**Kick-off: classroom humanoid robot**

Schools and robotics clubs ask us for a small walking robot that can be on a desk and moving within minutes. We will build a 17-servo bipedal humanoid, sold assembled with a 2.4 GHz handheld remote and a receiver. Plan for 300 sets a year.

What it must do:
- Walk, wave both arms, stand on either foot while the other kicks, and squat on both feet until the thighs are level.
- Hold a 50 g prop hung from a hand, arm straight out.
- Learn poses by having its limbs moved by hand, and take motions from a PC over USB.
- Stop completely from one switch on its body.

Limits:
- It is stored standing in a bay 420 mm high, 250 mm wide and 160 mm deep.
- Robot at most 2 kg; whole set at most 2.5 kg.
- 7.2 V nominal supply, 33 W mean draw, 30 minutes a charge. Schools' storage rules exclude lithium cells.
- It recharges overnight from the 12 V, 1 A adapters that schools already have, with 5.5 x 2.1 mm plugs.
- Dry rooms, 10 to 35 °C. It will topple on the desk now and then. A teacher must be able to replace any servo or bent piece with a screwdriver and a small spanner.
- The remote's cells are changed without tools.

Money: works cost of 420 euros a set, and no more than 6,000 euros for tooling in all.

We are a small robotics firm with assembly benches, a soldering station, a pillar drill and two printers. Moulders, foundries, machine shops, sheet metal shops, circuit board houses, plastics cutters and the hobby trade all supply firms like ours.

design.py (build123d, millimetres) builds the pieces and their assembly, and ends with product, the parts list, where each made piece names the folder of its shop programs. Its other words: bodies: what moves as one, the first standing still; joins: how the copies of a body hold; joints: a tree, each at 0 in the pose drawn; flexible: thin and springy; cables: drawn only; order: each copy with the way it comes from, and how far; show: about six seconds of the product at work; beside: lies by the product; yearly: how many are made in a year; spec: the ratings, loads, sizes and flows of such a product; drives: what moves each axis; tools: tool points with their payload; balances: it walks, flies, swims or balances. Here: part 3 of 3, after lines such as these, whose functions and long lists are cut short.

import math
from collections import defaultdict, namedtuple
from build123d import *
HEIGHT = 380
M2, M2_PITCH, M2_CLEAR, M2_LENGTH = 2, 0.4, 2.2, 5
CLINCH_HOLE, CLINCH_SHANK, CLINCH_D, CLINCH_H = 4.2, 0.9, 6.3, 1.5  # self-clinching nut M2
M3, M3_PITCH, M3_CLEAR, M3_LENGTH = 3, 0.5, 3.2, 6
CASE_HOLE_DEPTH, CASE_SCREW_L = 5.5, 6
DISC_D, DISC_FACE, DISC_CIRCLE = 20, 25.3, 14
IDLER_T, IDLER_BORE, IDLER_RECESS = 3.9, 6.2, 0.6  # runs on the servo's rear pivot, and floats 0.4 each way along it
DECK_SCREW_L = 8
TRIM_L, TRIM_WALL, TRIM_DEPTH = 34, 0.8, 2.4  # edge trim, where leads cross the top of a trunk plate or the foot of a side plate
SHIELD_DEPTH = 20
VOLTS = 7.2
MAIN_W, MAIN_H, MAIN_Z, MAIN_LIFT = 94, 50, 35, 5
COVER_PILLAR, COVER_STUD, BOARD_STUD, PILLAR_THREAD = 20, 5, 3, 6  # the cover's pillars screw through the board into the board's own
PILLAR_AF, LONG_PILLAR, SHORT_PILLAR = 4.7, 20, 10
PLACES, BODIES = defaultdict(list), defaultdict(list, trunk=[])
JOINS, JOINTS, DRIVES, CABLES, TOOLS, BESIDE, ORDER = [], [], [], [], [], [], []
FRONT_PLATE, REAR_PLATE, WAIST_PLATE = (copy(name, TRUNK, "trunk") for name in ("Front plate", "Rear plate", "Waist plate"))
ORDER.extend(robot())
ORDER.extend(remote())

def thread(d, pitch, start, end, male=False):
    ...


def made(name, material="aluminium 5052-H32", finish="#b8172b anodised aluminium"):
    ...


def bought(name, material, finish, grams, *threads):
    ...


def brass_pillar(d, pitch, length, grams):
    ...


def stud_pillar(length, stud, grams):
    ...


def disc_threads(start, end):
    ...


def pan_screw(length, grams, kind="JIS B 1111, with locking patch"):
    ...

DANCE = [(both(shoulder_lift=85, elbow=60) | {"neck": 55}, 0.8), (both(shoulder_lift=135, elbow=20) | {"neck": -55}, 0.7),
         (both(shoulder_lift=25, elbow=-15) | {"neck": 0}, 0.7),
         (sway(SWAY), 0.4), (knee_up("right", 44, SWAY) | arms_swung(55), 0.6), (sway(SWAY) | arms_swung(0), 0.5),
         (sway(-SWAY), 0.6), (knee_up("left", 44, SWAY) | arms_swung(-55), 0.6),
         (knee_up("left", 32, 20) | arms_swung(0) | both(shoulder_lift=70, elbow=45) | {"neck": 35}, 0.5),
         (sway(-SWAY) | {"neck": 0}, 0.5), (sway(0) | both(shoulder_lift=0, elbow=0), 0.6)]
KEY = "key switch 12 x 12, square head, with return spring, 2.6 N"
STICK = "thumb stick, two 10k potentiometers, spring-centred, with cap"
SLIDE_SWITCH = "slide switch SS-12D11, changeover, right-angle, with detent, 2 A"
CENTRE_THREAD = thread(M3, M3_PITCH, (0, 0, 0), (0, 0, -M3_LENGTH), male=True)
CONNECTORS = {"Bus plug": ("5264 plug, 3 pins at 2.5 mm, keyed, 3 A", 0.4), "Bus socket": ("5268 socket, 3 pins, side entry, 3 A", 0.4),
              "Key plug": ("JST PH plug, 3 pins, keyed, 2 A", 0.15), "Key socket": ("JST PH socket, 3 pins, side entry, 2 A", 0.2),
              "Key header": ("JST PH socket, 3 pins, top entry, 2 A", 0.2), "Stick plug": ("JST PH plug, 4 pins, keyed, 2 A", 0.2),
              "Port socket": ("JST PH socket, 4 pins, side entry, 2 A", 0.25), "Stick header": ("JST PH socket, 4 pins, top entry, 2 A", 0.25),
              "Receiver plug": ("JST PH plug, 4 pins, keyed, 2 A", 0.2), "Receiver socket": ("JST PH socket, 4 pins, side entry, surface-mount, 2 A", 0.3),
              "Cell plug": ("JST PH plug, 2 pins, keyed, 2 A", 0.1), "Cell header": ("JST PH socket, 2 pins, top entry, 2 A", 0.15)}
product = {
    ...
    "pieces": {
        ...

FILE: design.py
        "Idler disc": bought("servo idler disc, 20 mm, four M2 on a 14 mm circle, as sold for the SCS15", "pom", "black plastic", 1.4,
                             *disc_threads(-DISC_FACE, IDLER_T - DISC_FACE)),
        "Power plug": bought("XT30 plug, 2 poles, keyed, 15 A, 30 A peak", "pa66", "#e8c020 plastic", 1),
        "Power socket": bought("XT30PW socket, 2 poles, side entry, 15 A, 30 A peak", "pa66", "#e8c020 plastic", 1.5),
        "Main switch body": bought(SLIDE_SWITCH, "steel", "zinc steel", 1.3),
        "Main switch knob": bought(SLIDE_SWITCH, "pom", "black plastic", 0.15),
        **{name: bought(what, "pa66", "white plastic", grams) for name, (what, grams) in CONNECTORS.items()},
        "Battery": bought("NiMH battery pack, 6 x AA, 7.2 V 2.3 Ah, sleeved, with thermal switch", "steel", "black plastic", 180),
        "Battery strap": bought("releasable nylon strap tie, 3.6 wide, 180 N, drawn round the pack", "pa66", "black plastic", 0.7) | {"flexible": True},
        "Battery plug": bought("T plug and socket, 2 poles, keyed, 25 A", "pa66", "red plastic", 4),
        "Shield pillar": brass_pillar(M2, M2_PITCH, SHIELD_DEPTH, 1.8),
        "Cover pillar": stud_pillar(COVER_PILLAR, COVER_STUD, 2.2),
        "Board pillar": stud_pillar(MAIN_LIFT, BOARD_STUD, 0.6),
        "Frame screw": pan_screw(M2_LENGTH, 0.18),
        "Case screw": pan_screw(CASE_SCREW_L, 0.19, "thread-forming for plastics"),
        "Deck screw": pan_screw(DECK_SCREW_L, 0.24),
        "Output screw": bought("flange pan head screw M3 x 6, black, with thread lock", "steel", "blackened steel", 0.6, CENTRE_THREAD),
        "Pivot screw": bought("flange pan head screw M3 x 6, nickel-plated, with thread lock", "steel", "zinc steel", 0.6, CENTRE_THREAD),
        "Nut": {"bought": "ISO4032 M2", "finish": "zinc steel"},
        "Clinch nut": bought("self-clinching nut M2, for a 4.2 hole in sheet from 1 mm, zinc-plated", "steel", "zinc steel", 0.4,
                             thread(M2, M2_PITCH, (0, 0, CLINCH_H), (0, 0, -CLINCH_SHANK))),
        "Grommet": bought("rubber grommet for a 16 mm hole, 16 x 12, 1.5 mm panel", "rubber", "black rubber", 1.38) | {"flexible": True},
        "Edge trim": bought(f"U edge trim for 1.2 mm sheet, adhesive-lined, cut {TRIM_L} long", "pvc", "black plastic", 0.25) | {"flexible": True},
        "Cable clip": bought("self-adhesive cable clip, 10 x 10, for two 3 mm leads", "pa66", "black plastic", 0.2),
        "Hook tape": bought("self-adhesive hook tape, cut 24 x 11", "pa66", "black plastic", 0.15),
        **made("Remote plate", "acrylic", "black plastic"),
        **made("Box grip", "foam", "black foam"),
        **{name: entry for piece in ("Button board", "Remote board", "Stick board", "Receiver board") for name, entry in made(piece, "FR4", "red plastic").items()},
        "Long pillar": brass_pillar(M3, M3_PITCH, LONG_PILLAR, 2.3),
        "Short pillar": brass_pillar(M3, M3_PITCH, SHORT_PILLAR, 1.1),
        "Remote screw": {"bought": f"ISO7380 M3x{M3_LENGTH}", "finish": "blackened steel"},
        "Cell box": bought("closed holder with switch and six AA cells, 9 V 2 Ah", "abs", "black plastic", 175),
        "Key switch body": bought(KEY, "pa6", "black plastic", 0.85),
        "Key switch stem": bought(KEY, "pom", "#e0a030 plastic", 0.15),
        "Red cap": bought("round cap for a 12 mm key switch, red", "abs", "#e03040 plastic", 0.5),
        "Green cap": bought("round cap for a 12 mm key switch, green", "abs", "#30c070 plastic", 0.5),
        "Socket strip": bought("female header strip, 15 ways at 2.54 mm", "pbt", "black plastic", 1),
        "Controller module": bought("ATmega328P module, Nano pinout, with radio header, 7 to 12 V", "FR4", "#b03030 plastic", 6),
        "Radio module": bought("nRF24L01 radio module, 2.4 GHz, 3.3 V", "FR4", "black plastic", 2),
        "Capacitor": bought("electrolytic capacitor 100 uF 16 V, 5 x 11", "aluminium", "black plastic", 0.4),
        "Thumb stick body": bought(STICK, "steel", "grey plastic", 5),
        "Thumb stick lever": bought(STICK, "abs", "black plastic", 3),
        "Receiver sleeve": bought("heat-shrink end cap, 20 mm, black", "polyolefin", "black plastic", 0.6) | {"flexible": True},
        "Loop tape": bought("self-adhesive loop tape, cut 24 x 11", "pa66", "black plastic", 0.15),
    },
    "bodies": dict(BODIES),
    "joins": JOINS,
    "joints": JOINTS,
    "drives": DRIVES,
    "tools": TOOLS,
    "balances": True,
    "beside": BESIDE,
    # Servo rail: the NiMH pack, 7.2 V, by its 16 AWG lead, the T plug and the XT30 to J1 of the main board, through a 15 A fuse and two transistors.
    #   It draws 4.6 A mean and 12.75 A with every servo at its rating; with all stalled, the 0.18 ohm of pack and leads holds it to 16 A.
    #   The main switch is the stop: it holds the transistors off, which cuts all 17 drives. The controller can cut them too, on a key of the remote.
    # Each servo holds its own H-bridge and potentiometer (1.5 A at stall, no brake), and hangs on one of nine three-core feeds of ground, supply and data.
    #   A feed has two servos at most, so its 3 A plugs bear their stall current, and a 3 A resettable fuse of its own against a pinched lead:
    #   J11 and J15: hip pitch, ankle roll; J12 and J14: shoulder lift, elbow; J13: neck; J16 and J18: knee, ankle pitch; J17 and J19: hip roll, shoulder swing.
    # Logic rail: 3.3 V, 0.1 A, from a regulator that the pack feeds through a 1.1 A resettable fuse and the main switch, or else the adapter;
    #   for the controller, the bus buffers and, by J4 and a four-core lead, the receiver.
    # Charging: a 12 V 1 A adapter at J2, through a diode, a current source of 0.54 A, a second diode and the 1.1 A fuse to the pack. The source is off
    #   unless the controller holds it on, which it does until the pack's voltage stops rising, 5.5 hours at most; behind that stands the pack's thermal switch.
    # Remote: six AA cells, 9 V, 0.05 A, through the box's switch to J1 of the remote board, a 0.2 A resettable fuse and a diode;
    #   the module's 5 V feeds the keys (J2 to J5) and the stick (J6).
    "cables": CABLES,
    "order": ORDER,
    "show": [{"move": move, "seconds": seconds} for move, seconds in DANCE],
    # 1700 g is the robot with its battery; the 420 g of the remote with its cells and of the receiver are an estimate.
    "spec": {"grams": 1700 + 420, "size": [None, None, HEIGHT], "volts": VOLTS, "watts": 33, "run_hours": 0.5},
}
